## Background
Kitchen islands and desks need mains outlets where there is no wall, but the surface should be clear when nothing is plugged in. We want a corded pop-up socket tower with three earthed outlets that sinks into the worktop. Kitchen and office fitters will install it.

## Goals
- Three CEE 7/3 outlets, usable at once with plugs up to 40 mm across, whose cords leave straight or sideways.
- Sunk, it stands no more than 5 mm above the worktop and covers no more than 130 mm across.
- If it is raised by hand, the pull is 15 to 40 N. The tower stays at whatever height it is left, and at full height carries 20 N on its top.
- Raised, its top rocks no more than 2 mm each way.
- An object pushed into one pin hole must not reach a live part.
- A lamp shows that power is present, readable in a lit kitchen.
- Factory cost, with cord: €12 or less.

## Constraints
- 50,000 a year.
- It fits a 100 mm hole in worktops 10 to 55 mm thick, and one person fits it without tools.
- Below the worktop's top face, a space 140 mm across and 300 mm deep is free, the cord's bend apart.
- Mass with cord: 700 g aimed at, 820 g at most.
- 230 V, 16 A, 3,500 W in all. Earthed plug on 1.8 m of cord, 3 x 1.5 mm².
- Dry rooms, IP20. Plastics round live parts meet UL 94 V-0.
- Brief loads: 54 N on an outlet, in or out; 150 N upward pull at full height; 100 N sideways on the raised top; 200 N from a palm on the sunk tower; 100 N pull on the cord.

## Design

## What a 100 mm hole leaves

A sleeve through the hole can be 99.5 mm outside and about 94 mm inside. An outlet with its contacts is 49 mm deep, so this bore decides the layout.

| Choice | Taken | Alternative | Why it loses |
|---|---|---|---|
| Outlets | One row, facing the user | Back to back, for a shorter tower | 2 x 49 = 98 mm, more than the bore |
| Lift | Hand pull against a friction brake | Gas spring with latch | More parts against €12, and only 33 mm of the 300 mm is left under the sunk column |
| Fixing | Ring nut from below | Claws and screws | Needs tools, and 45 mm of thickness range |
| Column | Aluminium extrusion | Folded steel | 2.9 times the mass in the same section |
| Contacts | Two live bars and one earth bar for all outlets | Three separate sockets, wired together | Nine sets of terminals against €12 |

The flange is 115 mm across and 2.2 mm thick. The nut's 5 mm pitch gives a lead angle of 5 / (π x 99.5), or 0.9°, so it locks itself. With the nut near the sleeve's lower end, 60.8 mm is free between washer and flange.

## Three plugs on a 43 mm pitch

The housing round each pair of earth contacts is 45.6 mm long. Upright, it overlaps the next outlet. Level, it does not pass the column's 45 mm opening. At 45° it needs 39 mm each way. A sideways cord then also passes 43 / √2 = 30 mm from the next plug's centre.

Three outlets take 129 mm, the lamp panel 38 mm, and a blank panel fills the 72 mm that stays mostly in the sleeve. The profile is therefore 239 mm long and the stroke 182 mm.

## Lifting, staying, stopping

A fixed knob would stand above 5 mm, so the handle is a half ring that folds into a channel round the cap. A fixed trim arc completes the ring.

Two nylon shoes press on the column's flat sides. Each has two springs: 2 x 2.5 N/mm x 7.4 mm = 37 N. At a friction of 0.2, lifting takes 2 x 37 x 0.2 = 15 N plus about 4 N of column weight, so 19 N.

At full height each shoe's 20° nose springs in under a cam on the bottom cap. Pushing it out takes 2 x 37 x tan(20° + 11.3°) = 45 N, and about 50 N with the shoes' own friction on the sleeve. The bottom cap's flange against the sleeve's web ends the upward travel. Sunk, the cover lands on the guide ribs.

The cams stand 0.1 mm proud of the profile's sawn end. As a step, that would briefly take a pull of about 55 N. They therefore start 0.1 mm below the profile's surface and rise at 5°: 2 x 37 x tan(5° + 11.3°) + 4 = 26 N. At a friction of 0.3 it is 33 N, or about 37 N with the shoes' own friction on the sleeve.

## Keeping the raised top steady

Six ribs guide the column over 61.6 mm with 0.2 mm of play. The bottom cap's neck, 0.1 mm proud, takes up half of that at full height. The top rocks 0.2 + 0.3 x 197 / 61.6 = 1.2 mm each way. Half the guide length would give 2.1 mm, over the limit.

The price is leverage: 100 N on the cap puts about 400 N on the upper ends of the ribs.

## Live parts behind the face

The live bars lie in a plastic carrier, closed from end to end by the shutter plate. Between outlets a bar's section is about 5.4 mm², so 16 A means 3 A/mm². The soldered tab is only 5 x 0.5 = 2.5 mm² at its root and will run warmest.

A plug's 19 mm pins reach the jaws after about 10.4 mm of insertion. The earth noses, 8.6 mm behind the face, touch before that.

Two pins together slide the shutter aside. One pin only tilts it on a ridge, and its wing drops in front of a stop block.

230 V would destroy a bare LED, so the lamp board has 100 kΩ in series with it, and a diode across it for the reverse half wave. The resistor takes 230² / 100,000 = 0.53 W and is a 2 W type. The LED gets 325 / (π x 100,000), or 1 mA on average.

## Pieces, materials and processes

At 50,000 a year, moulds, dies and an own extrusion pay.

| Piece | Material | Process, and what it asks |
|---|---|---|
| Sleeve | ABS, painted | Moulded, side slides for the thread; narrow rib crests undrafted and polished |
| Ring nut | ABS | Moulded; one turn of thread, so it draws straight |
| Washer | EPDM | Die-cut |
| Shoes (2) | PA6 | Moulded; no flash on sliding faces |
| Profile | 6063-T6 | Extruded with 1.0 mm walls, sawn, anodised; earth ports left bare |
| Top cover, bottom cap | ABS V0 | Moulded, cover painted; cored bosses |
| Top disc | PC V0, painted | Moulded; glued faces bare |
| Handle | Zinc, satin chrome | Die-cast; parted at mid height |
| Trim arc | ABS, satin chrome | Moulded, plated; parted at mid height |
| Shaft plate | Galvanised steel, 0.8 mm | Progressive die |
| Fronts (3), shutter plate, carrier, two panels | PC V0 | Moulded; screw pilots of 2.55 mm in fronts and lamp panel, as a tight hole cracks PC |
| Shutters (3) | PA6 V0 | Moulded |
| Contact bars (2) | Phosphor bronze, 0.5 mm | Progressive die |
| Earth clips (3) | Phosphor bronze, 0.6 mm | Strip, multi-slide |
| Earth bar | Brass, 0.6 mm | Blanked |
| Springs (4 + 3) | Spring steel | Coiled |
| Lamp board | FR4 | Etched, soldered |

Bought: cord with moulded plug, strain relief bushing, LED, resistor, diode, earth terminals, toothed washers, and 22 tapping screws of one diameter in three lengths.

## Order of assembly

1. Weld the clips to the earth bar. Pass the cord through the bottom cap and solder the live wires to the bars.
2. Lay the bars in the carrier, snap on the shutter plate, slide on the earth set and solder the cord's earth core.
3. Lay the fronts face down; add springs, shutters and the contact block; drive six screws from behind.
4. Screw the lamp board into its panel. Slide panels and outlets into the profile. Fit earth terminals, bottom cap and bushing.
5. Snap the shoes into the sleeve and push the column through from below, before the wider cover goes on.
6. Fit cover, trim arc, handle and shaft plate, and bond the disc.
7. Fit washer and nut. Test earthing, insulation, lamp, shutters and travel.

## Check against the brief

| Target | Verdict |
|---|---|
| Three 40 mm plugs, sideways cords | Met: 3 mm between plugs; on the lowest outlet a sideways cord has to point up |
| 5 mm high, 130 mm across | Met: 2.2 and 115 mm |
| Pull of 15 to 40 N | Met at friction 0.2 (19 N, and 26 N at the cams); missed with very slippery shoes (13 N at 0.12). The springs must follow the shoes' friction, measured on samples: slippery shoes need 50 N each (2 x 50 x 0.12 + 4 = 16 N, and a third more push to sink the column), but at 0.3, which dry nylon can reach, that would take 2 x 50 x tan(5° + 16.7°) + 4 = 44 N at the cams, against 33 N with the present 37 N |
| Stays at any height | Met without plugs: 9 N of friction at 0.12 against about 4 N of weight; to be tested with three plugs and their cords hanging on it |
| Carries 20 N raised | Met: about 33 N besides the column's own weight, even at 0.12 |
| Rock of 2 mm | Met at the drawn sizes: 1.2 mm. With 0.1 mm more play at ribs and neck it is 0.3 + 0.5 x 197 / 61.6 = 1.9 mm, so the tolerances of profile, sleeve and neck have to be agreed within that |
| One-hole safety | To be tested with probes; by geometry, one pin tilts the shutter and locks it |
| Lamp | To be tested in a lit kitchen: the LED gets 1 mA on average and lights only every other half wave |
| 100 mm hole, 10 to 55 mm worktops, no tools | Met: 99.5 mm thread, 0 to 60.8 mm, hand nut |
| 140 x 300 mm below | Met: 125 and 267 mm |
| Mass | Limit not yet shown, aim missed by 100 g: about 800 g by estimate, only 20 g under the limit. With a 1.2 mm profile wall and a zinc trim arc it would be 844 g, 24 g over the limit; the 1.0 mm wall saves about 29 g and the arc in chromed ABS about 16 g, and the disc in PC adds 1 g (844 - 29 - 16 + 1 = 800 g). The extruder has to confirm the wall, and the tower is to be weighed with the bought cord. Whether 800 g will do in place of 700 g is a question to the buyer, still unanswered |
| 3,500 W | To be tested for temperature, first at the bars' tabs |
| Earthed plug, 1.8 m of 3 x 1.5 mm² cord | Met: bought as one set |
| IP20 | To be tested with the test finger |
| V-0 | V-0 grades are chosen for the moulded pieces round live parts, but the rating depends on thickness: each grade's UL card has to cover its thinnest wall, such as the shutter plate's 1.2 mm; the bought bushing's grade is to be confirmed |
| 54 N on an outlet | To be tested; it passes through the front's flanges into the profile |
| 150 N, 100 N sideways, 200 N | To be tested |
| 100 N on the cord | To be tested at the bushing; a raised column sinks first |
| €12 | Not costed; the hand lift, shared bars and common screws serve it, but the whole parts list has to be priced before release |

Judged at 21 MPa, a stress for lasting loads in ABS, I estimate that the cover is just at its limit under 150 N, a guide rib reaches it at 74 N sideways, and a disc of ABS would at 99 N on the notch's edge. These loads are brief and ABS then bears more, but samples must show it. A whole palm on the notch's edge, though, means 21 x 200 / 99 = 42 MPa, about where ABS yields, so the disc is moulded in PC, which yields near 60 MPa, with a paint and a glue that do not crack it.

I accept two more trade-offs. The column has a detent and no latch. The bonded disc hides the cover's screws, so the cap is not made for repair.

Two points stay open. A push on the cap's very rim can need over 100 N; a nose ramp below 20° would ease it, and has to be worked out against the 20 N on the raised top. In the bottom cap, only 0.8 mm stands between a screw hole and the neck's edge; the profile's rear screw ports have to move inward to thicken it.

Not yet in the model that follows, and holding up its release: shoe springs matched to the measured friction, a nose ramp worked out for a push on the cap's rim, and the profile's rear screw ports moved inward.

design.py (build123d, millimetres) builds the pieces and their assembly, and ends with product, the parts list, where each made piece names the folder of its shop programs. Its other words: bodies: what moves as one, the first standing still; joins: how the copies of a body hold; joints: a tree, each at 0 in the pose drawn; holds_by: the pair that keeps a setting, or hand, or load; stops: copies that meet at the end of a range; followers: pushed along until they touch; springs: their two ends; cables: drawn only; order: each copy with the way it comes from, and how far; show: about six seconds of the product at work; stands: false if it is held, hung or bolted down; mounted: what a wall, door or bench holds; comes_out: pulls right out; carries: the load of its use; yearly: how many are made in a year; spec: the ratings, loads, sizes and flows of such a product; lead: screwed in along its way; aside: pushed off its place meanwhile. Part 1 of 2:

FILE: design.py
"""Pull-up socket tower: three earthed outlets on a column that sinks into a worktop."""
from math import atan2, cos, degrees, radians, sin, tan

from build123d import *


DRAFT = 0.6  # degrees, on hidden and guiding faces
LEAN = tan(radians(DRAFT))
SKIN = 2  # wall of covers and panels
RIB = 1.3  # inner walls and ribs
SHUT_OFF = 3.5  # degrees, where the halves of a mould pass each other
BARB = 0.6  # of snap arms
PILOT, CLEAR, BOSS, SHORT_SCREW = 2.3, 3.3, 5.8, 9.5  # for ST2.9 tapping screws
PC_PILOT = 2.55  # wider in polycarbonate, which a tight hole cracks
UP = (Align.CENTER, Align.CENTER, Align.MIN)

# Sleeve, for a 100 mm hole in the worktop
MOUNT_Z = 220  # its lower end above the floor, which leaves room for the column to sink
SLEEVE_H, FLANGE_D, FLANGE_T = 88, 115, 2.2
THREAD_D, LEAD, TURNS, THREAD_Z = 99.5, 5, 17, -1.25
GROOVE_DEEP, GROOVE_FLOOR, FLANK = 1.2, 1.1, 30
MOUTH_D, SEAT_D = 96, 94
WEB_T, WEB_PLAY = 3, 0.5  # a closed web round the profile keeps the sleeve round against the shoes' springs
GUIDES = [(25, -20, -90), (30, -13.5, 0), (15, 26, 60)]  # x, y and heading of the ribs that guide the profile; the closed cap rests on them
GUIDE_T, GUIDE_PLAY = 2.5, 0.2
FIN_TIP, FIN_IN, FIN_OUT, FIN_H, FIN_FOOT = 30.8, 6.55, 9.15, 18, 38  # guide fins at the web
CATCH_X, LAND_X = 41.8, 45.7  # the step for a shoe's barbs, and the back of the channel between two fins

# Ring nut and washer
NUT_Z, NUT_H, NUT_D, NUT_RIM, GRIP_D = 2.5, 20.5, 125, 6, 108.4
NUT_RIBS, FLUTES, FLUTE_R, FLUTE_DEEP, FLUTE_Z = 12, 20, 14, 1.9, 5.5
NUT_PLAY = 0.3
NUT_BORE = THREAD_D + 2 * NUT_PLAY
RIDGE_Z = THREAD_Z + 2 * LEAD - NUT_Z  # start of the nut's single turn of thread
WASHER_D, WASHER_BORE, WASHER_T = 114, 100.5, 2

# Profile
PROFILE_Z, PROFILE_L, PROFILE_WALL = 19.5, 239, 1
HALF_W, FACE_Y, FACE_HALF, BEVEL_Y, OPENING = 33, -24, 28, -18, 45
BACK_R = 35.5
TRACK_IN, TRACK_OUT, TRACK_X = 6.4, 9.35, FIN_TIP - 0.25  # grooves for the fins
SLOT_X, SLOT_W = 25.2, 2.1  # slots for the panels' flanges
TONGUE_X, TONGUE_Z = SLOT_X - 0.6, PROFILE_WALL + 0.1  # edge and front of those flanges
PORTS = [(side * x, y) for side in (1, -1) for x, y in ((28.3, -19.3), (27, 19))]
EARTH_PORTS = [(13, 27), (-13, 27)]  # they also stand behind the heels of the earth clips

# Friction shoes
SHOE_L, SHOE_W, SHOE_DEEP, SHOE_WALL, SHOE_SLOT = 24, 12.8, 10.3, 1.8, WEB_T + 0.2
SHOE_GAP, SHOE_TRAVEL = 0.3, 2  # its face stands off the profile, so that the nose draws the column against its stop
SHOE_X = HALF_W + SHOE_GAP
WEB_X = SHOE_X + SHOE_WALL + SHOE_TRAVEL
ARM_W, ARM_T, ARM_CATCH = 5, 1, CATCH_X - HALF_W  # four snap arms keep a shoe in the sleeve while the column is out
NOSE, NOSE_RAMP, NOSE_FLAT = 1.5, 20, 1
NOSE_SLOPE = tan(radians(NOSE_RAMP))
NOSE_HALF = NOSE / NOSE_SLOPE + NOSE_FLAT / 2
CAM_X, CAM_H, CAM_LEAD = HALF_W + 0.1, 2.5, 5  # the bottom cap's cams stand proud of the profile's sawn end, and rise to that at 5 degrees from below its surface
WEB_Z = PROFILE_Z - CAM_H - NOSE_HALF + (SHOE_X - CAM_X) / NOSE_SLOPE
STOP_Z = WEB_Z - WEB_T / 2
SHOE_SEATS = (7.7, -7.7)
SHOE_SPRING = dict(wire=0.8, outer=8, active_coils=4.5, free_length=16.8, fitted_length=10.6)  # 37 N on each shoe as it slides

# Cap: cover, arcs and disc
COVER_D, COVER_H, CHANNEL_H = 93.4, 5.5, 9.5
DECK_Z = PROFILE_Z + PROFILE_L + SKIN
LEDGE_Z = SLEEVE_H - CHANNEL_H - COVER_H
STROKE = DECK_Z - COVER_H - LEDGE_Z
ARC_D, ARC_T, ARC_H, PIVOT_X = 91, 3, 9.3, 5
PIVOT_Z = CHANNEL_H - ARC_H / 2
SWING, LEVER_L, LEVER_W, LEVER_Y = 100, 4.2, 8, 33  # two levers on the shaft end its swing
SHAFT_D, SHAFT_PLAY, EAR_W, EAR_T, TRIM_WALL = 4, 0.15, 6.5, 2, 1.5
HUB_D, HUB_WALL, DISC_D, DISC_T, DISC_FLAT, FINGER_W, FINGER_DEEP = 80, 1.6, 83.6, 1.4, 40.7, 28, 19
HUB_H, HUB_RIBS = CHANNEL_H - DISC_T, 28  # a rib on each side of the shaft
HAT_T, HAT_R, HAT_W, HAT_L, HAT_CORNER = 0.8, 0.8, 25, 2 * LEVER_Y - LEVER_W - 0.4, 2  # shaft plate, between the levers
HAT_FEET, HAT_SLOT = (7.5, -7.5), (19, 2.2)  # a short rib of the cover stands through each foot
HAT_HOLES = [(x, y) for x in HAT_FEET for y in (15, -15)]
SHORT_RIBS = [*(x - PIVOT_X for x in HAT_FEET), 24]
HAT_X = (SHAFT_D + HAT_T) / 2 + SHAFT_PLAY
HAT = [(HAT_X, PIVOT_Z + HAT_X), (HAT_X, HAT_T / 2), (HAT_W / 2, HAT_T / 2)]  # crown, foot and edge

# Outlets to CEE 7/3. Their pieces have z as the depth behind the face.
PITCH, FIRST_Z, TURN = 43, 113, 45
SOCKET_Z = [FIRST_Z + k * PITCH for k in range(3)]
ROW = [-PITCH, 0, PITCH]
WELL_D, WELL_DEEP, WELL_WALL, WELL_DRAFT = 39, 17.5, 1.5, 1
PINS, PIN_HOLE = 19, 5.5
KEY_FLATS, KEY_GROOVE, KEY_TOP, KEY_R, KEY_LEAD = 33.5, 7, 3.5, 1.2, 0.7  # the grooves also take the ends of a flat plug to EN 50075
DIAGONAL = Rot(0, 0, -TURN)  # x through the pin holes, y through the earth tips
POLE_X = PINS / 2 * cos(radians(TURN))
FLOOR_Z = WELL_DEEP + WELL_WALL
WINDOW_IN, WINDOW_OUT, WINDOW_W, WINDOW_TOP = 14.5, 21.3, 6.9, 2.5
POST_Y, POST_Z = 17.5, 32  # screw bosses of a front
WING_L, WING_W, WING_T, WING_LIP, RAMP = 26, 6, 6.4, 0.5, 50  # shutter, whose ramps reach past the tips of the pins
STEM_W, STEM_END, SHUTTER_T, SHUTTER_TRAVEL = 6.4, -12, 7.3, 5.9
SHUTTER_Z = FLOOR_Z + 0.4 + SHUTTER_T
SHUTTER_SPRING = dict(wire=0.25, outer=3.2, active_coils=9, free_length=14.2, fitted_length=11.4)
SPRING_Y, SPRING_Z = -0.5, FLOOR_Z + 2
ROCK, BLOCK_H, PLATE_T = 1.2, 0.55, 1.2  # the shutter rocks on a ridge: 3 degrees pass the stop blocks, one pin alone tilts it 5.5
PLATE_Z = SHUTTER_Z + ROCK
BLOCKS = (PINS + 3.2, WING_W + 2.2)  # between the plate's stop blocks
RIM_Z = PLATE_Z + PLATE_T
CARRIER_W, CARRIER_L, BED_Z, BACK_Z = 25, 152.4, 46.3, 47.7
LUG_W, LUG_OUT, LUG_H = 5, 1.8, 9  # on the carrier's ends, for the plate's hooks
HOOK_Y = CARRIER_L / 2 + LUG_OUT
CORE_D, CORE_GRIP = 2.9, 2.5  # a core, and the gap in which carrier and plate grip it
NOTCHES = (2 * POLE_X, CARRIER_L - RIB)
BAR_T, BAR_R, BAR_L, BAR_EDGE, JAW_W, JAW_ROOT = 0.5, 1, 149, 3.2, 10, 1
JAW = [(3.2, BAR_T / 2), (1.4, 14.5), (2.7, 16.75)]  # heel, throat and lip: 7 N on a pin of 3.8 mm, 13 N on one of 4.8
JAWS = [y - POLE_X for y in ROW]
FORK_W, FORK_Z = 1.2, 10  # each jaw is forked, and cradles the pin
TAB_Y, TAB_W, TAB_H, EYE_Z, EYE_D = 67, 5, 7.7, 5.2, 1.8  # a core is hooked through the eye of a tab before it is soldered
CLIP_T, CLIP_R, CLIP_W, CLIP_TIP, CLIP_SHOULDER = 0.6, 1.2, 5.4, 3.2, 10.3  # narrow so far behind the nose, for the earth groove of a CEE 7/4 plug
CLIP = [(20.9, BACK_Z + CLIP_T / 2), (20.9, 20.8), (14.6, 8.6), (17.3, 3.2)]  # heel, knee, nose and tip: 6 N on a plug's 32 mm, after a lead-in of 27 degrees
EARTH_W, EARTH_L, EARTH_CORNER, EARTH_EYES = 8, 177, 1, (79, 82.5, 86)
TOWERS = [(0, y + side * POST_Y) for y in ROW for side in (-1, 1)]
EARTH_HOLES = [(y, CLEAR) for _, y in TOWERS] + [(side * y, EYE_D) for y in EARTH_EYES for side in (1, -1)]

# Panels and indicator
BLANK_H = FIRST_Z - PITCH / 2 - PROFILE_Z
PANEL_Z, PANEL_H, SEAM_UP, LED_UP = SOCKET_Z[-1] + PITCH / 2, 38, 31.5, 16.5
LED_Y = PANEL_H / 2 - LED_UP
LED_H, LED_LEADS, LED_HOLE = 8.6, 2.54, 6.4
COLLAR_D, COLLAR_H = 8, 5  # round the LED
BOARD_W, BOARD_H, BOARD_T, BOARD_Z = 38, 22, 1.6, 10.5
BOARD_HOLES, BOARD_PADS = [(-15, 0), (15, 0)], [(7, -8), (-7, -8)]
RESISTOR, DIODE = (3.9, 10, 15), (1.9, 4, 7.6)  # diameter, length and pitch of the wires
RESISTOR_Y, DIODE_Y = 7.5, -5

# Bottom cap and cord
BASE_D, BASE_H, BASE_WALL = 86, 6, 1.6  # its flange stops under the sleeve's web
NECK_H, NECK_PROUD = PROFILE_Z - STOP_Z, 0.1  # at full height its neck takes up play between the guides
BUSH_HOLE, BUSH_FLATS, BUSH_PANEL, BUSH_HEAD, BUSH_HEAD_T, BUSH_L = 15.9, 14.3, 3, 18.9, 8, 20
CORD_D, CORD_END = 9.2, 32
PLUG_D, PLUG_NOSE, PLUG_BODY, PLUG_TAIL, PLUG_SLOT = 39.5, 36.8, 38, 24, 15.2  # CEE 7/7
TAG_T, TAG_NECK, TAG_BARREL, TAG_SLEEVE, STAR_T = 0.75, 5, 3.3, 10, 0.4


def cored(mouth, depth):
    """A moulded hole that narrows from z = 0 downward."""
    Cone(mouth / 2 - depth * LEAN, mouth / 2, depth, align=(Align.CENTER, Align.CENTER, Align.MAX), mode=Mode.SUBTRACT)


def helical(section, radius, z, turns):
    """A section of (r, z) points, swept right-handed from +x."""
    with BuildPart() as thread:
        with BuildLine():
            path = Helix(LEAD, LEAD * turns, radius, center=(0, 0, z))
        with BuildSketch(Plane.XZ):
            Polygon(*[(r, z + h) for r, h in section], align=None)
        sweep(path=path, is_frenet=True)
    return thread.part


def thread_form(play, outer):
    """The sleeve's groove less play all round, out to the radius outer."""
    inner = THREAD_D / 2 - GROOVE_DEEP + play
    half = GROOVE_FLOOR / 2 + play * (tan(radians(FLANK)) - 0.5)
    wide = half + (outer - inner) * tan(radians(FLANK))
    return [(inner, -half), (outer, -wide), (outer, wide), (inner, half)]


def strip(half, thickness, radius):
    """The section of a strip that is bent alike on both sides of x = 0, from half of its middle line."""
    with BuildSketch() as section:
        with BuildLine():
            FilletPolyline(*[(-x, y) for x, y in half[::-1]], *half, radius=radius + thickness / 2)
            offset(amount=thickness / 2, kind=Kind.ARC)
        make_face()
        with Locations([Location((side * half[-1][0], half[-1][1]), degrees(atan2(half[-1][1] - half[-2][1], side * (half[-1][0] - half[-2][0])))) for side in (1, -1)]):
            Rectangle(thickness, 2 * thickness, align=(Align.MIN, Align.CENTER), mode=Mode.SUBTRACT)
    return section.sketch


def profile_outline():
    side = [(FACE_HALF, FACE_Y), (HALF_W, BEVEL_Y), (HALF_W, BACK_R)]
    with BuildSketch() as outline:
        Polygon(*side, *[(-x, y) for x, y in side[::-1]], align=None)
        with BuildSketch(mode=Mode.INTERSECT):
            Circle(BACK_R)
            Rectangle(2 * BACK_R, 2 * BACK_R, align=(Align.CENTER, Align.MAX))
        fillet(outline.vertices(), 2)
    return outline.sketch


def make_sleeve():
    crest, under, seat, web = THREAD_D / 2, SLEEVE_H - FLANGE_T, SEAT_D / 2, STOP_Z + WEB_T
    bore = seat - (LEDGE_Z - web) * LEAN
    with BuildPart() as sleeve:
        with BuildSketch(Plane.XZ) as wall:
            Polygon((0, STOP_Z), (bore, STOP_Z), (bore + 0.2, 0), (crest - 1.4, 0), (crest, 1.4), (crest, under), (FLANGE_D / 2, under), (FLANGE_D / 2 - 0.1, SLEEVE_H - 0.6),
                    (crest, SLEEVE_H), (MOUTH_D / 2, SLEEVE_H), (seat + 0.2, SLEEVE_H - 1.5), (seat, LEDGE_Z), (bore, web), (0, web), align=None)
            fillet(wall.vertices().sort_by(Axis.X)[-2], 0.8)
        revolve(axis=Axis.Z)
        with BuildSketch(Plane.XY.offset(STOP_Z)):
            offset(profile_outline(), WEB_PLAY)
            Rectangle(2 * WEB_X, 2 * FIN_IN)
        extrude(amount=WEB_T, mode=Mode.SUBTRACT)
        with BuildPart():  # the guides take the push and pull of a plug; their narrow crests are polished, and have no draft
            with BuildSketch(Plane.XY.offset(STOP_Z)):
                with Locations([Location((side * x, y), 90 - side * (90 - angle)) for x, y, angle in GUIDES for side in (1, -1)]):
                    Rectangle(crest, GUIDE_T, align=(Align.MIN, Align.CENTER))
            extrude(amount=LEDGE_Z - STOP_Z, taper=DRAFT)
            Cylinder(seat + 0.5, LEDGE_Z, align=UP, mode=Mode.INTERSECT)
            with BuildSketch():
                offset(profile_outline(), GUIDE_PLAY)
            extrude(amount=LEDGE_Z, mode=Mode.SUBTRACT)
        with BuildPart():  # the shoes' channels, between fins whose sloping feet lead the profile in
            with BuildSketch(Plane.XY.offset(STOP_Z)) as fins:
                Rectangle(SEAT_D, 2 * FIN_OUT)
                Rectangle(2 * FIN_TIP, 2 * FIN_OUT, mode=Mode.SUBTRACT)
                Rectangle(2 * LAND_X, 2 * FIN_IN, mode=Mode.SUBTRACT)
                with GridLocations(LAND_X + CATCH_X, 0, 2, 1):
                    Rectangle(LAND_X - CATCH_X, 2 * (FIN_IN + BARB), mode=Mode.SUBTRACT)
            extrude(amount=FIN_H, taper=DRAFT)
            extrude(fins.sketch, amount=-STOP_Z, taper=DRAFT)
            with BuildSketch(Plane.XZ):
                Polygon((-FIN_FOOT, 0), (FIN_FOOT, 0), (FIN_TIP, STOP_Z), (-FIN_TIP, STOP_Z), align=None)
            extrude(amount=FIN_OUT, both=True, mode=Mode.SUBTRACT)
        turn = helical(thread_form(0, crest + 0.3), crest, THREAD_Z, 1)
        for k in range(TURNS):
            add(Pos(0, 0, k * LEAD) * turn, mode=Mode.SUBTRACT)
    return sleeve.part


def make_ring_nut():
    bore, grip, rim, under = NUT_BORE / 2, GRIP_D / 2, NUT_D / 2, NUT_H - NUT_RIM
    with BuildPart() as nut:
        with BuildSketch(Plane.XZ) as wall:
            Polygon((bore + 0.15, 0), (grip - 0.3, 0), (grip, under), (rim - 0.1, under), (rim, NUT_H), (bore + 0.2, NUT_H), (bore, RIDGE_Z + LEAD / 2), align=None)
            chamfer(wall.vertices().sort_by(Axis.X)[-2], 0.4)
        revolve(axis=Axis.Z)
        with BuildSketch(Plane.XY.offset(NUT_H)):
            Circle(rim - 1.6)
            Circle(bore + 2.2, mode=Mode.SUBTRACT)
            with PolarLocations(grip, NUT_RIBS, start_angle=180 / NUT_RIBS):
                Rectangle(20, RIB + 0.1, mode=Mode.SUBTRACT)
        extrude(amount=SKIN - NUT_RIM, taper=1, mode=Mode.SUBTRACT)
        with BuildPart(mode=Mode.PRIVATE) as flute:
            with BuildSketch(Plane.XZ) as ball:
                Polygon((0, -1), (FLUTE_R + 0.2, -1), (FLUTE_R - 0.2, FLUTE_Z + FLUTE_R), (0, FLUTE_Z + FLUTE_R), align=None)
                fillet(ball.vertices().group_by(Axis.Y)[-1].sort_by(Axis.X)[-1], FLUTE_R - 1)
            revolve(axis=Axis.Z)
            split(bisect_by=Plane.XY.offset(under - 1), keep=Keep.BOTTOM)
        with PolarLocations(grip + FLUTE_R - FLUTE_DEEP, FLUTES):
            add(flute.part, mode=Mode.SUBTRACT)
        ridge = helical(thread_form(NUT_PLAY, bore + 0.4), bore, RIDGE_Z + LEAD / 72, 35 / 36)
        add(ridge, rotation=(0, 0, 5))  # one turn, so that the mould draws straight
    return nut.part


def make_washer():
    with BuildPart() as washer:
        with BuildSketch():
            Circle(WASHER_D / 2)
            Circle(WASHER_BORE / 2, mode=Mode.SUBTRACT)
        extrude(amount=WASHER_T)
    return washer.part


def make_friction_shoe():
    """Its face lies on z = 0, the nose below it; x runs along the column."""
    side, peg = SHOE_W / 2, SHOE_SPRING["outer"] / 2 - SHOE_SPRING["wire"] - 0.2
    root = side - (ARM_CATCH - SHOE_WALL) * tan(radians(SHUT_OFF))
    with BuildPart() as shoe:
        Box(SHOE_L, 2 * root, SHOE_WALL, align=UP)
        chamfer(shoe.edges().filter_by(Axis.Y).group_by(Axis.Z)[0], 0.8)
        with BuildSketch(Plane.XY.offset(SHOE_WALL)):  # two cheeks astride the web, and the springs' pegs
            with GridLocations(SHOE_SLOT + SHOE_WALL, 0, 2, 1):
                Rectangle(SHOE_WALL, SHOE_W)
            with Locations([(x, 0) for x in SHOE_SEATS]):
                Circle(peg)
                Circle(peg - RIB, mode=Mode.SUBTRACT)
        extrude(amount=SHOE_DEEP - SHOE_WALL, taper=DRAFT)
        with BuildSketch(*[Plane.YZ.offset(x) for x in SHOE_SEATS]):
            Polygon((root - ARM_T, SHOE_WALL), (root, SHOE_WALL), (side, ARM_CATCH), (side + BARB, ARM_CATCH), (side + BARB, ARM_CATCH + 0.4),
                    (side, SHOE_DEEP), (side - ARM_T + 0.2, SHOE_DEEP), align=None)
            mirror(about=Plane.YZ)
        extrude(amount=ARM_W / 2, both=True)
        with BuildSketch(Plane.XZ):
            Polygon((-NOSE_HALF, 0), (-NOSE_FLAT / 2, -NOSE), (NOSE_FLAT / 2, -NOSE), (NOSE_HALF, 0), align=None)
        extrude(amount=side - 1, both=True)
    return shoe.part


def coil(wire, outer, fitted_length, **_):
    with BuildPart() as spring:
        with BuildSketch():
            Circle(outer / 2)
            Circle(outer / 2 - wire, mode=Mode.SUBTRACT)
        extrude(amount=fitted_length)
    return spring.part


def make_shoe_spring():
    return coil(**SHOE_SPRING)


def make_shutter_spring():
    return coil(**SHUTTER_SPRING)


def profile_section():
    slot_y = FACE_Y + PROFILE_WALL
    with BuildSketch() as section:
        add(profile_outline())
        with GridLocations(TRACK_X + HALF_W + 1, TRACK_IN + TRACK_OUT, 2, 2):
            Rectangle(HALF_W + 1 - TRACK_X, TRACK_OUT - TRACK_IN, mode=Mode.SUBTRACT)
        outline = section.face()
        offset(amount=-PROFILE_WALL, mode=Mode.SUBTRACT)
        with Locations((0, slot_y)):
            Rectangle(2 * FACE_HALF + 2, SLOT_W + PROFILE_WALL, align=(Align.CENTER, Align.MIN))
        with Locations(*PORTS, *EARTH_PORTS):
            Circle(PILOT / 2 + PROFILE_WALL)
        with Locations(*EARTH_PORTS):
            Rectangle(PROFILE_WALL, BACK_R, align=(Align.CENTER, Align.MIN))
        for x, y, mouth in [*((x, y, degrees(atan2(-y, -x)) if y > 0 else 90 + x) for x, y in PORTS), *((x, y, degrees(atan2(0, -x))) for x, y in EARTH_PORTS)]:
            with Locations(Location((x, y), mouth)):
                Circle(PILOT / 2, mode=Mode.SUBTRACT)
                Rectangle(3, 1.3, align=(Align.MIN, Align.CENTER), mode=Mode.SUBTRACT)
        with Locations((0, slot_y)):
            Rectangle(2 * SLOT_X, SLOT_W, align=(Align.CENTER, Align.MIN), mode=Mode.SUBTRACT)
            Rectangle(OPENING, 10, mode=Mode.SUBTRACT)
        add(outline, mode=Mode.INTERSECT)
    return section.sketch


def make_profile():
    with BuildPart() as profile:
        add(profile_section())
        extrude(amount=PROFILE_L)
        corners = profile.edges().filter_by(Axis.Z)
        tracks = corners.filter_by(lambda e: round(abs(e.center().Y), 2) in (TRACK_IN, TRACK_OUT) and abs(e.center().X) > TRACK_X - 0.1)
        lips = corners.filter_by(lambda e: round(abs(e.center().X), 2) == OPENING / 2)
        fillet(tracks + lips, 0.4)
    return profile.part

def notched(radius, inset):
    """A circle with the finger's notch at its left, both drawn in by inset."""
    with BuildSketch() as outline:
        Circle(radius - inset)
        with Locations((-DISC_D / 2, 0)):
            SlotOverall(2 * (FINGER_DEEP + inset), FINGER_W + 2 * inset, mode=Mode.SUBTRACT)
    return outline.sketch

def make_top_cover():
    """The deck's top lies on z = 0."""
    rim, seat = COVER_D / 2, SHAFT_D / 2 + SHAFT_PLAY
    screws = [(x - PIVOT_X, y) for x, y in HAT_HOLES]
    with BuildPart() as cover:
        add(notched(HUB_D / 2, 0))
        extrude(amount=HUB_H, taper=1)
        with BuildSketch(Plane.XY.offset(HUB_H)):
            add(notched(HUB_D / 2, HUB_WALL - 0.1))
        with BuildSketch():
            add(notched(HUB_D / 2, HUB_WALL + 0.05))
        loft(mode=Mode.SUBTRACT)
        with BuildSketch():  # ribs under the disc
            with Locations([(side * HUB_RIBS / 2 - PIVOT_X, 0) for side in (1, -1)]):
                Rectangle(RIB + 0.1, HUB_D)
            with Locations([(x, 0) for x in SHORT_RIBS]):
                Rectangle(RIB + 0.1, HAT_SLOT[0] - 2)
            Circle(HUB_D / 2 - HUB_WALL / 2, mode=Mode.INTERSECT)
        extrude(amount=HUB_H, taper=DRAFT)
        with BuildSketch(Plane.XZ):  # seats of the handle's shaft
            with Locations((-PIVOT_X, PIVOT_Z)):
                Circle(seat)
                Polygon((-seat, 0), (seat, 0), (seat + 0.1, 5), (-seat - 0.1, 5), align=None)
        extrude(amount=rim, both=True, mode=Mode.SUBTRACT)
        with BuildSketch():  # gaps for the trim arc's ears
            for x, y in PORTS[:2]:
                with Locations(Location((x, y), degrees(atan2(y, x)))):
                    Rectangle(12, EAR_W + 1, align=(Align.MIN, Align.CENTER))
        extrude(amount=HUB_H, taper=-1, mode=Mode.SUBTRACT)
        with BuildSketch(Plane.XZ) as wall:
            Polygon((0, 0), (0, -SKIN), (rim - SKIN, -SKIN), (rim - SKIN + 0.2, -COVER_H), (rim, -COVER_H), (rim - 0.15, 0), align=None)
            fillet(wall.vertices().filter_by(lambda v: v.X > 0 and v.Y > -COVER_H), 1)
        revolve(axis=Axis.Z)
        with Locations(*PORTS[:2]):
            Cone(EAR_W / 2, EAR_W / 2 - 0.1, PIVOT_Z - EAR_T, align=UP)
        with Locations((ARC_T / 2 - ARC_D / 2, 0)):
            Box(2, 8, CHANNEL_H - ARC_H, align=UP)  # the handle's rest
        with BuildSketch():  # stops of the shaft's levers
            with Locations([(-PIVOT_X - SHAFT_D / 2, side * (LEVER_Y + 0.5)) for side in (1, -1)]):
                Rectangle(4, LEVER_W + 1, align=(Align.MAX, Align.CENTER))
        extrude(amount=2.8)
        with BuildSketch(Plane.XY.offset(-SKIN)):  # blind, so that the handle's metal stays out of the room of the live parts
            with Locations(*screws):
                Circle(BOSS / 2)
        extrude(amount=-SHORT_SCREW, taper=DRAFT)
        with BuildSketch(Plane.XY.offset(-SKIN)):  # ribs that carry the handle's pull, and centre the cover in the profile
            with GridLocations(0, 2 * HAT_HOLES[0][1], 1, 2):
                Rectangle(COVER_D, RIB + 0.1)
            offset(profile_outline(), -PROFILE_WALL - 0.15, mode=Mode.INTERSECT)
        extrude(amount=-7, taper=DRAFT)
        with Locations(*screws):
            cored(PILOT, SHORT_SCREW)
        with Locations([(x, y, PIVOT_Z) for x, y in PORTS]):
            cored(CLEAR + 0.15, PIVOT_Z + SKIN)
    return cover.part


def make_top_disc():
    with BuildPart() as disc:
        with BuildSketch():
            add(notched(DISC_D / 2, 0))
            Rectangle(DISC_D, 2 * DISC_FLAT, mode=Mode.INTERSECT)  # flats clear the handle's ends
        extrude(amount=DISC_T)
        fillet(disc.edges().filter_by(Axis.Z).group_by(Axis.X)[0], 1.5)
        chamfer(disc.edges().group_by(Axis.Z)[-1], 0.3)
        with BuildSketch():  # spigot in the hub
            add(notched(HUB_D / 2, HUB_WALL + 0.1))
            add(notched(HUB_D / 2, HUB_WALL + 1.1), mode=Mode.SUBTRACT)
            with Locations((-PIVOT_X, 0)):
                Rectangle(HUB_RIBS + 14, HUB_D, mode=Mode.SUBTRACT)
        extrude(amount=-1)
    return disc.part


def arc():
    """A half ring at -x with round ends, about its parting plane."""
    outer, inner, half = ARC_D / 2, ARC_D / 2 - ARC_T, ARC_H / 2
    with BuildPart() as ring:
        with BuildSketch(Plane.XZ) as section:
            Polygon((inner, 0), (inner + 0.2, -half), (outer - 0.12, -half), (outer, 0), (outer - 0.12, half), (inner + 0.2, half), align=None)
            fillet(section.vertices().filter_by(lambda v: abs(v.Y) > 1), 0.5)
        revolve(axis=Axis.Z)
        with BuildSketch(Plane.XZ):
            with Locations((-PIVOT_X, 0)):
                Circle(half)
                Rectangle(outer, ARC_H, align=(Align.MAX, Align.CENTER))
        extrude(amount=ARC_D, both=True, mode=Mode.INTERSECT)
    return ring.part


def make_handle():
    with BuildPart() as handle:
        add(arc())
        with Locations((-PIVOT_X, 0, 0)):
            Cylinder(SHAFT_D / 2, ARC_D - ARC_T - 1, rotation=(90, 0, 0))
        with BuildSketch(Plane.XZ.offset(LEVER_Y), Plane.XZ.offset(-LEVER_Y)):
            with Locations((-PIVOT_X, 0)):
                Trapezoid(SHAFT_D / sin(radians(SWING)), LEVER_L, 180 - SWING, rotation=-90, align=(Align.CENTER, Align.MIN))
        extrude(amount=LEVER_W / 2, both=True)
        with BuildSketch() as pad:
            with Locations((-ARC_D / 2, 0)):
                RectangleRounded(2, 12, 0.8)  # thumb pad
        extrude(amount=2.3, taper=2)
        extrude(pad.sketch, amount=0.5 - ARC_H / 2, taper=2)
        with BuildSketch():
            with Locations((ARC_T - ARC_D / 2, 0)):
                RectangleRounded(5, 16, 1)  # lip for a fingertip
            Circle(ARC_D / 2 - 1, mode=Mode.INTERSECT)
        extrude(amount=2.5, taper=3)
    return handle.part


def make_trim_arc():
    with BuildPart() as trim:
        add(arc(), rotation=(0, 0, 180))
        with BuildSketch():  # cored from below
            Circle(ARC_D / 2 - TRIM_WALL - 0.2)
        extrude(amount=-ARC_H, taper=-2, mode=Mode.SUBTRACT)
        with BuildSketch():  # ears
            for x, y in PORTS[:2]:
                with Locations(Location((x, y), degrees(atan2(y, x)))):
                    Circle(EAR_W / 2)
                    Rectangle(15, EAR_W, align=(Align.MIN, Align.CENTER))
                    Circle(CLEAR / 2, mode=Mode.SUBTRACT)
            Circle(ARC_D / 2 - 1, mode=Mode.INTERSECT)
        extrude(amount=-EAR_T)
    return trim.part


def make_shaft_plate():
    with BuildPart() as plate:
        with BuildSketch(Plane.XZ):
            add(strip(HAT, HAT_T, HAT_R))
        extrude(amount=HAT_L / 2, both=True)
        fillet(plate.edges().filter_by(Axis.Z).filter_by(lambda e: abs(e.center().X) > HAT_W / 2 - 0.1), HAT_CORNER)
        with Locations(*HAT_HOLES):
            Hole(CLEAR / 2)
        with BuildSketch():
            with Locations([(x, 0) for x in HAT_FEET]):
                SlotOverall(*HAT_SLOT, rotation=90)
        extrude(amount=HAT_T, mode=Mode.SUBTRACT)
    return plate.part


def panel(height):
    """A face plate from z = 0, with two flanges that run in the profile's slots."""
    with BuildPart() as plate:
        Box(OPENING - 0.4, height, SKIN, align=UP)
        chamfer(plate.edges().filter_by(Axis.X).group_by(Axis.Z)[0], 0.4)
        with BuildSketch(Plane.XY.offset(TONGUE_Z)):
            Rectangle(2 * TONGUE_X, height)
            Rectangle(OPENING - 3.6, height, mode=Mode.SUBTRACT)
        extrude(amount=SLOT_W - 0.3)
    return plate.part


def earth_windows():
    """The slots through a well's floor and wall in which the earth clip's legs stand."""
    with BuildPart() as windows:
        with BuildSketch(Plane(DIAGONAL).offset(FLOOR_Z)):
            with GridLocations(0, WINDOW_IN + WINDOW_OUT, 1, 2):
                Rectangle(WINDOW_W, WINDOW_OUT - WINDOW_IN)
        extrude(amount=WINDOW_TOP - FLOOR_Z, taper=2.2)
    return windows.part


def key_hollows():
    """The well's wall follows the keys on its outside."""
    with BuildPart() as hollows:
        with BuildSketch(Plane(DIAGONAL).offset(FLOOR_Z)):
            with GridLocations(KEY_FLATS + 2 * WELL_WALL + 7, KEY_GROOVE + 2 * WELL_WALL + 7, 2, 2):
                RectangleRounded(7, 7, 0.5)
        extrude(amount=KEY_TOP + WELL_WALL - FLOOR_Z, taper=WELL_DRAFT)
    return hollows.part


def shutter_chamber(wall):
    with BuildSketch() as chamber:
        with Locations((0, SHUTTER_TRAVEL / 2)):
            Rectangle(WING_L + 0.6 + 2 * wall, WING_W + SHUTTER_TRAVEL + 2 * wall)
        with Locations((0, STEM_END - 0.7 - wall)):
            Rectangle(STEM_W + 0.6 + 2 * wall, -STEM_END, align=(Align.CENTER, Align.MIN))
        with Locations((0, SPRING_Y)):
            Rectangle(SHUTTER_SPRING["outer"] + 0.4 + 2 * wall, SHUTTER_SPRING["fitted_length"] + wall, align=(Align.CENTER, Align.MIN))
    return chamber.sketch


def make_socket_front():
    mouth = WELL_D / 2 + WELL_DEEP * tan(radians(WELL_DRAFT))
    slant, key = Plane(DIAGONAL), 10
    with BuildPart() as front:
        add(panel(PITCH - 0.1))
        with BuildSketch(slant.offset(SKIN)):
            Circle(mouth + WELL_WALL - 0.1)
            Rectangle(WINDOW_W + 3, 2 * WINDOW_OUT + 3)
        extrude(amount=FLOOR_Z - SKIN, taper=WELL_DRAFT)
        with BuildSketch():
            Circle(mouth)
        extrude(amount=WELL_DEEP, taper=WELL_DRAFT, mode=Mode.SUBTRACT)
        fillet(front.edges().filter_by(GeomType.CIRCLE).group_by(Axis.Z)[0], 0.8)
        with BuildPart() as keys:  # they guide the plug
            with BuildSketch(slant.offset(WELL_DEEP)):
                with GridLocations(KEY_FLATS + key, KEY_GROOVE + key, 2, 2):
                    RectangleRounded(key, key, KEY_R)
            extrude(amount=KEY_TOP - WELL_DEEP, taper=WELL_DRAFT)
            chamfer(keys.edges().group_by(Axis.Z)[0], KEY_LEAD)
            Cylinder(mouth + 0.6, WELL_DEEP, align=UP, mode=Mode.INTERSECT)
        add(key_hollows(), mode=Mode.SUBTRACT)
        with BuildSketch(slant.offset(FLOOR_Z)):  # props behind the earth clip's knees
            with GridLocations(0, 2 * WINDOW_OUT + 1.1, 1, 2):
                Rectangle(WINDOW_W, 1.1)
        extrude(amount=CLIP[1][1] + 3 - FLOOR_Z, taper=DRAFT)
        with BuildSketch(slant.offset(FLOOR_Z)):
            add(shutter_chamber(RIB))
        extrude(amount=PLATE_Z - 0.1 - FLOOR_Z, taper=DRAFT)
        with BuildSketch(Plane.XY.offset(FLOOR_Z)):
            with Locations((0, POST_Y), (0, -POST_Y)):
                Circle(BOSS / 2)
        extrude(amount=POST_Z - FLOOR_Z, taper=DRAFT)
        with BuildSketch(slant.offset(FLOOR_Z)):
            add(shutter_chamber(0))
        extrude(amount=PLATE_Z - FLOOR_Z, taper=-DRAFT, mode=Mode.SUBTRACT)
        with BuildSketch(slant.offset(PLATE_Z)):
            with GridLocations(*BLOCKS, 2, 2):
                Rectangle(3.6, 3)  # room for the plate's blocks
        extrude(amount=-BLOCK_H - 0.2, mode=Mode.SUBTRACT)
        with Locations((0, POST_Y, POST_Z), (0, -POST_Y, POST_Z)):
            cored(PC_PILOT, POST_Z - FLOOR_Z)
        with Locations((POLE_X, -POLE_X), (-POLE_X, POLE_X)):
            Hole(PIN_HOLE / 2)
        add(earth_windows(), mode=Mode.SUBTRACT)
    return front.part


def make_shutter():
    """Its back lies on z = 0, the ramps face -z; it opens along +y."""
    slot = SHUTTER_SPRING["outer"] + 0.3
    crest = (WING_T - WING_LIP) / tan(radians(RAMP)) - WING_W / 2
    with BuildPart() as shutter:
        with BuildSketch():
            Rectangle(WING_L, WING_W)
            with Locations((0, STEM_END)):
                Rectangle(STEM_W, -STEM_END, align=(Align.CENTER, Align.MIN))
        extrude(amount=-SHUTTER_T, taper=3)  # room to rock
        for side in (1, -1):
            with BuildSketch(Plane.YZ.offset(side * STEM_W / 2)):
                Polygon((-WING_W / 2, -WING_LIP), (-WING_W / 2, -SHUTTER_T), (WING_W, -SHUTTER_T), (WING_W, -WING_T), (crest, -WING_T), align=None)
            extrude(amount=side * WING_L, dir=(1, 0, 0), mode=Mode.SUBTRACT)
        with BuildSketch(Plane.XY.offset(-SHUTTER_T)):  # the spring's seat
            with Locations((0, SPRING_Y)):
                Rectangle(slot, WING_W, align=(Align.CENTER, Align.MIN))
        extrude(amount=SPRING_Z + slot / 2 - SHUTTER_Z + SHUTTER_T, taper=DRAFT, mode=Mode.SUBTRACT)
        with BuildSketch(Plane.XY.offset(-SHUTTER_T)):  # a cored stem
            with Locations((0, STEM_END + RIB + 0.3)):
                Rectangle(slot, SPRING_Y - STEM_END - 2 * RIB - 0.3, align=(Align.CENTER, Align.MIN))
        extrude(amount=SHUTTER_T - RIB, taper=3, mode=Mode.SUBTRACT)
    return shutter.part


def make_shutter_plate():
    """It shuts the carrier from end to end. Its face toward the shutters lies on z = 0."""
    catch, outlets = PLATE_T + LUG_H + 0.05, [(0, y) for y in ROW]
    root = HOOK_Y + (catch - PLATE_T) * tan(radians(SHUT_OFF))
    with BuildPart() as plate:
        with BuildSketch():
            RectangleRounded(CARRIER_W, 2 * (root + PLATE_T), 1.8)
            with Locations(*TOWERS):
                Circle(BOSS / 2 + 0.1, mode=Mode.SUBTRACT)
            with Locations(*outlets), Locations((POLE_X, -POLE_X), (-POLE_X, POLE_X)):
                Circle(PIN_HOLE / 2, mode=Mode.SUBTRACT)
            with GridLocations(0, root + CARRIER_L / 2, 1, 2):
                Rectangle(LUG_W + 2, root - CARRIER_L / 2, mode=Mode.SUBTRACT)  # windows over the barbs
        extrude(amount=PLATE_T)
        with BuildSketch():
            with Locations(*outlets), Locations(DIAGONAL):
                Rectangle(1.5, 21)  # the ridges on which the shutters rock
        extrude(amount=-ROCK)
        with BuildSketch():
            with Locations(*outlets), Locations(DIAGONAL), GridLocations(*BLOCKS, 2, 2):
                Rectangle(3, 1.5)  # blocks that stop a shutter which one pin has tilted
        extrude(amount=-BLOCK_H)
        with BuildSketch(Plane.XY.offset(PLATE_T)):
            with Locations(*outlets), Locations((POLE_X, 10), (-POLE_X, -10)):
                Rectangle(3, 1.8)  # posts that hold the bars down
        extrude(amount=BED_Z - BAR_T - RIM_Z - 0.2, taper=DRAFT)
        with BuildSketch(Plane.XY.offset(PLATE_T)):
            with GridLocations(*NOTCHES, 2, 2):
                Rectangle(CORE_D - 0.1, RIB + 0.2)  # tongues that shut the carrier's notches on the wires
        extrude(amount=BED_Z - EYE_Z - CORE_GRIP / 2 - RIM_Z, taper=DRAFT)
        with BuildSketch(Plane.YZ):  # hooks
            Polygon((root, PLATE_T), (root + PLATE_T, PLATE_T), (HOOK_Y + PLATE_T - 0.2, catch + 2), (HOOK_Y, catch + 2), (HOOK_Y - BARB, catch + 0.5),
                    (HOOK_Y - BARB, catch), (HOOK_Y, catch), align=None)
            mirror(about=Plane.YZ)
        extrude(amount=LUG_W / 2, both=True)
    return plate.part


def make_contact_carrier():
    """Its rim lies on z = 0."""
    bed, back = BED_Z - RIM_Z, BACK_Z - RIM_Z
    with BuildPart() as carrier:
        with BuildSketch():
            RectangleRounded(CARRIER_W, CARRIER_L, 1.8)
        extrude(amount=back, taper=DRAFT)
        with BuildSketch():
            RectangleRounded(CARRIER_W - 2 * RIB, CARRIER_L - 2 * RIB, 0.5)
        extrude(amount=bed, taper=DRAFT, mode=Mode.SUBTRACT)
        with BuildSketch(Plane.XY.offset(bed)):  # the wall between line and neutral, with the screws' towers
            Rectangle(RIB + 0.1, CARRIER_L - RIB)
            with Locations(*TOWERS):
                Circle(BOSS / 2 + 0.15)
        extrude(amount=POST_Z - BED_Z, taper=DRAFT)
        with BuildSketch(Plane.XY.offset(bed)):  # seats of the bars
            with Locations([(0, y) for y in ROW]):
                Rectangle(CARRIER_W - RIB, RIB)
            with Locations((POLE_X, 0), (-POLE_X, 0)):
                Rectangle(2 * JAW[0][0] + BAR_T + 0.4, CARRIER_L, mode=Mode.SUBTRACT)
        extrude(amount=-2.5)
        with BuildSketch():  # notches for the wires
            with GridLocations(*NOTCHES, 2, 2):
                Rectangle(CORE_D + 0.3, 3 * RIB)
        extrude(amount=bed - EYE_Z + CORE_GRIP / 2, taper=DRAFT, mode=Mode.SUBTRACT)
        with BuildSketch():  # lugs for the plate's hooks
            with GridLocations(0, CARRIER_L + LUG_OUT - 0.5, 1, 2):
                Rectangle(LUG_W, LUG_OUT + 0.5)
        extrude(amount=LUG_H, taper=DRAFT)
        with Locations([(x, y, back) for x, y in TOWERS]):
            Cylinder(BOSS / 2 + 0.3, CLIP_T, align=UP)
        with Locations([(x, y, back + CLIP_T) for x, y in TOWERS]):
            cored(CLEAR + 0.2, BACK_Z + CLIP_T - POST_Z)
    return carrier.part


def make_contact_bar():
    """A shallow channel on z = 0, along y, whose edges rise into three jaws, and into tabs for the wires."""
    with BuildPart() as bar:
        with BuildSketch(Plane.XZ):
            add(strip(JAW, BAR_T, BAR_R))
        extrude(amount=BAR_L / 2, both=True)
        with BuildSketch(Plane.YZ) as side:
            Rectangle(BAR_L, 2 * BAR_EDGE)
            with Locations([(y, 0) for y in JAWS]):
                Rectangle(JAW_W, 20, align=(Align.CENTER, Align.MIN))
            with GridLocations(2 * TAB_Y, 0, 2, 1):
                Rectangle(TAB_W, 2 * TAB_H)
            fillet(side.vertices().filter_by(lambda v: abs(v.Y - BAR_EDGE) < 0.01 and abs(v.X) < BAR_L / 2 - 1), JAW_ROOT)
            with Locations([(y, FORK_Z + 10) for y in JAWS]):
                SlotOverall(20, FORK_W, rotation=90, mode=Mode.SUBTRACT)
            with Locations((TAB_Y, EYE_Z), (-TAB_Y, EYE_Z)):
                Circle(EYE_D / 2, mode=Mode.SUBTRACT)
        extrude(amount=JAW_W, both=True, mode=Mode.INTERSECT)
    return bar.part


def make_earth_clip():
    knee, nose = CLIP[1:3]
    with BuildPart() as clip:
        with BuildSketch(Plane.XZ):
            add(strip(CLIP, CLIP_T, CLIP_R))
        extrude(amount=CLIP_W / 2, both=True)
        with BuildSketch(Plane.XZ.offset(CLIP_TIP / 2), Plane.XZ.offset(-CLIP_TIP / 2 - CLIP_W)):  # the noses are narrower than the legs
            with Locations(Location(nose, degrees(atan2(knee[1] - nose[1], knee[0] - nose[0])))):
                with Locations((CLIP_SHOULDER, 0)):
                    Rectangle(2 * CLIP_SHOULDER, 16, align=(Align.MAX, Align.CENTER))
            mirror(about=Plane.YZ)
        extrude(amount=CLIP_W, mode=Mode.SUBTRACT)
    return clip.part


def make_earth_bar():
    with BuildPart() as bar:
        with BuildSketch():
            RectangleRounded(EARTH_W, EARTH_L, EARTH_CORNER)
            for y, d in EARTH_HOLES:
                with Locations((0, y)):
                    Circle(d / 2, mode=Mode.SUBTRACT)
        extrude(amount=CLIP_T)
    return bar.part


def make_blank_panel():
    with BuildPart() as blank:
        add(panel(BLANK_H - 0.1))
        with BuildSketch(Plane.XY.offset(SKIN)):
            with GridLocations(0, BLANK_H / 3, 1, 3):
                Rectangle(OPENING - 3, 1.1)
        extrude(amount=1.2)
    return blank.part


def make_indicator_panel():
    screws = [(x, y + LED_Y) for x, y in BOARD_HOLES]
    with BuildPart() as indicator:
        add(panel(PANEL_H - 0.1))
        with Locations((0, PANEL_H / 2 - SEAM_UP, 0)):
            Box(OPENING, 0.6, 0.6, rotation=(45, 0, 0), mode=Mode.SUBTRACT)
        with BuildSketch(Plane.XY.offset(SKIN)):  # a wall between the seam and the board
            with Locations((0, PANEL_H / 2 - 0.05)):
                Rectangle(OPENING - 2, RIB, align=(Align.CENTER, Align.MAX))
        extrude(amount=BOARD_Z + BOARD_T, taper=DRAFT)
        with BuildSketch(Plane.XY.offset(SKIN)):
            with Locations(*screws):
                Circle(BOSS / 2 - 0.1)
        extrude(amount=BOARD_Z - SKIN, taper=DRAFT)
        with Locations([(x, y, BOARD_Z) for x, y in screws]):
            cored(PC_PILOT, BOARD_Z - SKIN)
        with Locations((0, LED_Y, 0)):
            Cone(COLLAR_D / 2 + 0.4, COLLAR_D / 2, COLLAR_H, align=UP)
            Cone(LED_HOLE / 2, 2.65, COLLAR_H, align=UP, mode=Mode.SUBTRACT)
    return indicator.part


def make_indicator_board():
    with BuildPart() as board:
        with BuildSketch():
            Rectangle(BOARD_W, BOARD_H)
            with Locations(*BOARD_HOLES):
                Circle(3.2 / 2, mode=Mode.SUBTRACT)
            with Locations(*BOARD_PADS):
                Circle(1.1 / 2, mode=Mode.SUBTRACT)
            with GridLocations(LED_LEADS, 0, 2, 1):
                Circle(0.9 / 2, mode=Mode.SUBTRACT)
            with Locations(*[(side * pitch / 2, y) for (_, _, pitch), y in ((RESISTOR, RESISTOR_Y), (DIODE, DIODE_Y)) for side in (1, -1)]):
                Circle(0.9 / 2, mode=Mode.SUBTRACT)
        extrude(amount=BOARD_T)
    return board.part


def fin_room(inset):
    """The notches in which the fins and shoes pass the bottom cap."""
    with GridLocations(2 * TRACK_X + 20, 0, 2, 1):
        RectangleRounded(20 + 2 * inset, 2 * (TRACK_OUT + 0.2 + inset), 0.4 + inset, mode=Mode.SUBTRACT)

def make_bottom_cap():
    """The top of its neck lies on z = 0."""
    floor, root = Plane.XY.offset(-NECK_H), TRACK_X - BASE_WALL / 2
    with BuildPart() as cap:
        for depth, inset in ((0, 0), (BASE_H, 0.1)):
            with BuildSketch(floor.offset(-depth)):
                Circle(BASE_D / 2 - inset)
                fin_room(inset)
        loft()
        with BuildSketch(floor.offset(-BASE_H)):
            Circle(BASE_D / 2 - BASE_WALL)
            fin_room(BASE_WALL)
        extrude(amount=BASE_H - SKIN, taper=1, mode=Mode.SUBTRACT)
        with BuildSketch(floor):  # ribs
            Rectangle(2 * root, RIB)
            Rectangle(RIB, BASE_D - BASE_WALL)
            Circle(BUSH_HEAD / 2 + 0.5, mode=Mode.SUBTRACT)
        extrude(amount=-BASE_H, taper=DRAFT)
        with BuildSketch(floor):  # the neck, with room inside for the earth terminals
            offset(profile_outline(), NECK_PROUD)
            fin_room(0)
        extrude(amount=NECK_H, taper=DRAFT)
        with BuildSketch():
            offset(profile_outline(), NECK_PROUD - BASE_WALL)
            fin_room(BASE_WALL)
        extrude(amount=-NECK_H, taper=DRAFT, mode=Mode.SUBTRACT)
        with BuildSketch(floor):  # bosses of the screws, joined to the neck
            for x, y in PORTS:
                with Locations(Location((x, y), degrees(atan2(y, x)))), Locations((-0.7, 0)):
                    Circle(BOSS / 2 + 0.3)
        extrude(amount=NECK_H, taper=DRAFT)
        with BuildSketch(Plane.XZ):  # cams on which the shoes' noses carry the raised column
            Polygon((root, 0), (root, -CAM_H - (CAM_X - root) / NOSE_SLOPE), (CAM_X, -CAM_H), (CAM_X - CAM_H * tan(radians(CAM_LEAD)), 0), align=None)
            mirror(about=Plane.YZ)
        extrude(amount=SHOE_W / 2 - 1, both=True)
        with BuildSketch():  # pilots in the profile, between its grooves
            with GridLocations(2 * (HALF_W - PROFILE_WALL - 0.1) - BASE_WALL, 0, 2, 1):
                Rectangle(BASE_WALL, 2 * (TRACK_IN - PROFILE_WALL - 0.15))
        extrude(amount=2.5, taper=3)
        with Locations((0, 0, -NECK_H - BUSH_PANEL)):
            Cylinder(BUSH_HEAD / 2 + 1, BUSH_PANEL, align=UP)
        with BuildSketch(floor):  # cut-out of a strain relief bushing
            Circle(BUSH_HOLE / 2)
            Rectangle(BUSH_HOLE, BUSH_FLATS, mode=Mode.INTERSECT)
        extrude(amount=-BUSH_PANEL, mode=Mode.SUBTRACT)
        with Locations(*PORTS):
            cored(CLEAR + 0.15, NECK_H + SKIN)
    return cap.part


def make_screw(length):
    """ISO 7049 ST2.9 pan head tapping screw."""
    with BuildPart() as screw:
        with BuildSketch(Plane.XZ):
            Polygon((0, -length), (0.3, -length), (1.45, 2.3 - length), (1.45, 0), (2.75, 0), (2.75, 1.4), (1.8, 2.4), (0, 2.4), align=None)
        revolve(axis=Axis.Z)
        with Locations((0, 0, 2.4)):
            Box(2.8, 0.6, 2.6, mode=Mode.SUBTRACT)
            Box(0.6, 2.8, 2.6, mode=Mode.SUBTRACT)
    return screw.part


def make_led():
    with BuildPart() as led:
        Cylinder(2.9, 1, align=UP)
        Cylinder(2.5, LED_H - 2.5, align=UP)
        with Locations((0, 0, LED_H - 2.5)):
            Sphere(2.5)
        with Locations((-LED_LEADS / 2, 0, -2), (LED_LEADS / 2, 0, -2)):
            Box(0.5, 0.5, 4)
    return led.part


def make_axial_part(d, length, pitch):
    """A resistor or diode that lies on z = 0, its wires bent down through the board."""
    with BuildPart() as part:
        with Locations((0, 0, d / 2)):
            Cylinder(d / 2, length, rotation=(0, 90, 0))
            Box(pitch, 0.5, 0.5)
        with Locations((-pitch / 2, 0, -2), (pitch / 2, 0, -2)):
            Box(0.5, 0.5, d / 2 + 2.25, align=UP)
    return part.part


def make_bushing():
    """It snaps into the bottom cap and grips the cord's sheath."""
    tail = BUSH_L - BUSH_HEAD_T
    with BuildPart() as bushing:
        with BuildSketch(Plane.XZ):
            Polygon((0, 0), (0, -tail), (BUSH_HOLE / 2 - 0.9, -tail), (BUSH_HOLE / 2 + 0.5, -BUSH_PANEL - 0.1), (BUSH_HOLE / 2 - 0.1, -BUSH_PANEL - 0.1), (BUSH_HOLE / 2 - 0.1, 0), align=None)
        revolve(axis=Axis.Z)
        Box(2 * BUSH_HOLE, BUSH_FLATS - 0.2, 2 * BUSH_L, mode=Mode.INTERSECT)
        with BuildSketch():
            Circle(BUSH_HEAD / 2)
            Rectangle(BUSH_HEAD, BUSH_FLATS + 2.4, mode=Mode.INTERSECT)
        extrude(amount=BUSH_HEAD_T)
        fillet(bushing.faces().sort_by(Axis.Z)[-1].edges(), 0.8)
        Hole(CORD_D / 2)
        Box(2 * BUSH_HOLE, 0.3, tail, align=(Align.CENTER, Align.CENTER, Align.MAX), mode=Mode.SUBTRACT)
    return bushing.part


def make_plug():
    """Its face lies on z = 0; the cord leaves along +z."""
    with BuildPart() as plug:
        with BuildSketch():
            Circle(PLUG_NOSE / 2)
            with GridLocations(PLUG_NOSE, 0, 2, 1):
                Rectangle(5, 30, mode=Mode.SUBTRACT)
            Rectangle(PLUG_NOSE, 4)
            with GridLocations(0, 2 * PLUG_SLOT + 10, 1, 2):
                Rectangle(9, 10, mode=Mode.SUBTRACT)
        extrude(amount=WELL_DEEP)
        with Locations((0, 0, WELL_DEEP)):
            Cylinder(PLUG_D / 2, 4, align=UP)
        with BuildSketch(Plane.XY.offset(WELL_DEEP + 4)):
            Circle(PLUG_D / 2)
        with BuildSketch(Plane.XY.offset(PLUG_BODY)):
            Circle(CORD_D)
        loft()
        with Locations((0, 0, PLUG_BODY)):
            Cylinder(CORD_D / 2 + 1, PLUG_TAIL, align=UP)
        for k in range(5):
            with Locations((0, 0, PLUG_BODY + (k + 0.5) * PLUG_TAIL / 5)):
                Cylinder(CORD_D / 2 + 3 - 0.3 * k, 3)
    return plug.part


def make_plug_contacts():
    with BuildPart() as contacts:
        with GridLocations(PINS, 0, 2, 1):
            Cylinder(2.4, 19, align=(Align.CENTER, Align.CENTER, Align.MAX))
        fillet(contacts.edges().group_by(Axis.Z)[0], 1.7)
        with Locations([(0, side * (PLUG_SLOT + 0.4), 1) for side in (1, -1)]):
            Box(5, 0.8, WELL_DEEP - 1, align=UP)
    return contacts.part


def make_earth_terminal():
    """M3 crimp ring."""
    with BuildPart() as terminal:
        with BuildSketch():
            Circle(2.85)
            Rectangle(TAG_NECK - 0.2, 2.8, align=(Align.MIN, Align.CENTER))
            Circle(1.6, mode=Mode.SUBTRACT)
        extrude(amount=TAG_T)
        with BuildSketch(Plane.YZ.offset(TAG_NECK - 0.8)):
            with Locations((0, TAG_BARREL / 2)):
                Circle(TAG_BARREL / 2)
                Circle(TAG_BARREL / 2 - TAG_T, mode=Mode.SUBTRACT)
        extrude(amount=4.8)
    return terminal.part


def make_terminal_sleeve():
    with BuildPart() as sleeve:
        with BuildSketch(Plane.YZ.offset(TAG_NECK)):
            with Locations((0, TAG_BARREL / 2)):
                Circle(TAG_BARREL / 2 + 0.5)
                Circle(TAG_BARREL / 2 + 0.03, mode=Mode.SUBTRACT)
        extrude(amount=TAG_SLEEVE)
    return sleeve.part


def make_toothed_washer():
    with BuildPart() as washer:
        with BuildSketch():
            Circle(3)
            Circle(1.6, mode=Mode.SUBTRACT)
            with PolarLocations(1.6, 6):
                Rectangle(1.4, 0.8, mode=Mode.SUBTRACT)
        extrude(amount=STAR_T)
    return washer.part


def at(x, y, z):
    """A place, measured from the middle of the sleeve's lower end."""
    return Pos(x, y, MOUNT_Z + z)


def behind(z, depth=0):
    """The place of a piece at height z, so far behind the face, with its own z pointing into the column."""
    return at(0, FACE_Y + depth, z) * Rot(-90, 0, 0)


FLIP = Rot(180, 0, 0)
MIDDLE_Z, LED_Z = SOCKET_Z[1], PANEL_Z + LED_UP
SHOES = [Rot(0, 0, angle) * at(SHOE_X, 0, WEB_Z) * Rot(0, 90, 0) for angle in (0, 180)]
SHOE_SPRINGS = [shoe * Pos(x, 0, SHOE_WALL) for shoe in SHOES for x in SHOE_SEATS]
SHUTTER_SPRINGS = [behind(z, SPRING_Z) * DIAGONAL * Pos(0, SPRING_Y) * Rot(-90, 0, 0) for z in SOCKET_Z]
BOARD = behind(LED_Z, BOARD_Z + BOARD_T) * FLIP
TAGS = [at(*port, PROFILE_Z - STAR_T - TAG_T) * Rot(0, 0, -90) for port in EARTH_PORTS]
PLUG = Pos(0, 130, PLUG_D / 2) * Rot(90, 0, 0)

if __name__ == "__main__":
    shoe, shoe_spring, front, shutter = make_friction_shoe(), make_shoe_spring(), make_socket_front(), make_shutter()
    shutter_spring, bar, clip = make_shutter_spring(), make_contact_bar(), make_earth_clip()
    star, terminal, terminal_sleeve = make_toothed_washer(), make_earth_terminal(), make_terminal_sleeve()
    short_screw, screw, long_screw = make_screw(SHORT_SCREW), make_screw(16), make_screw(25)
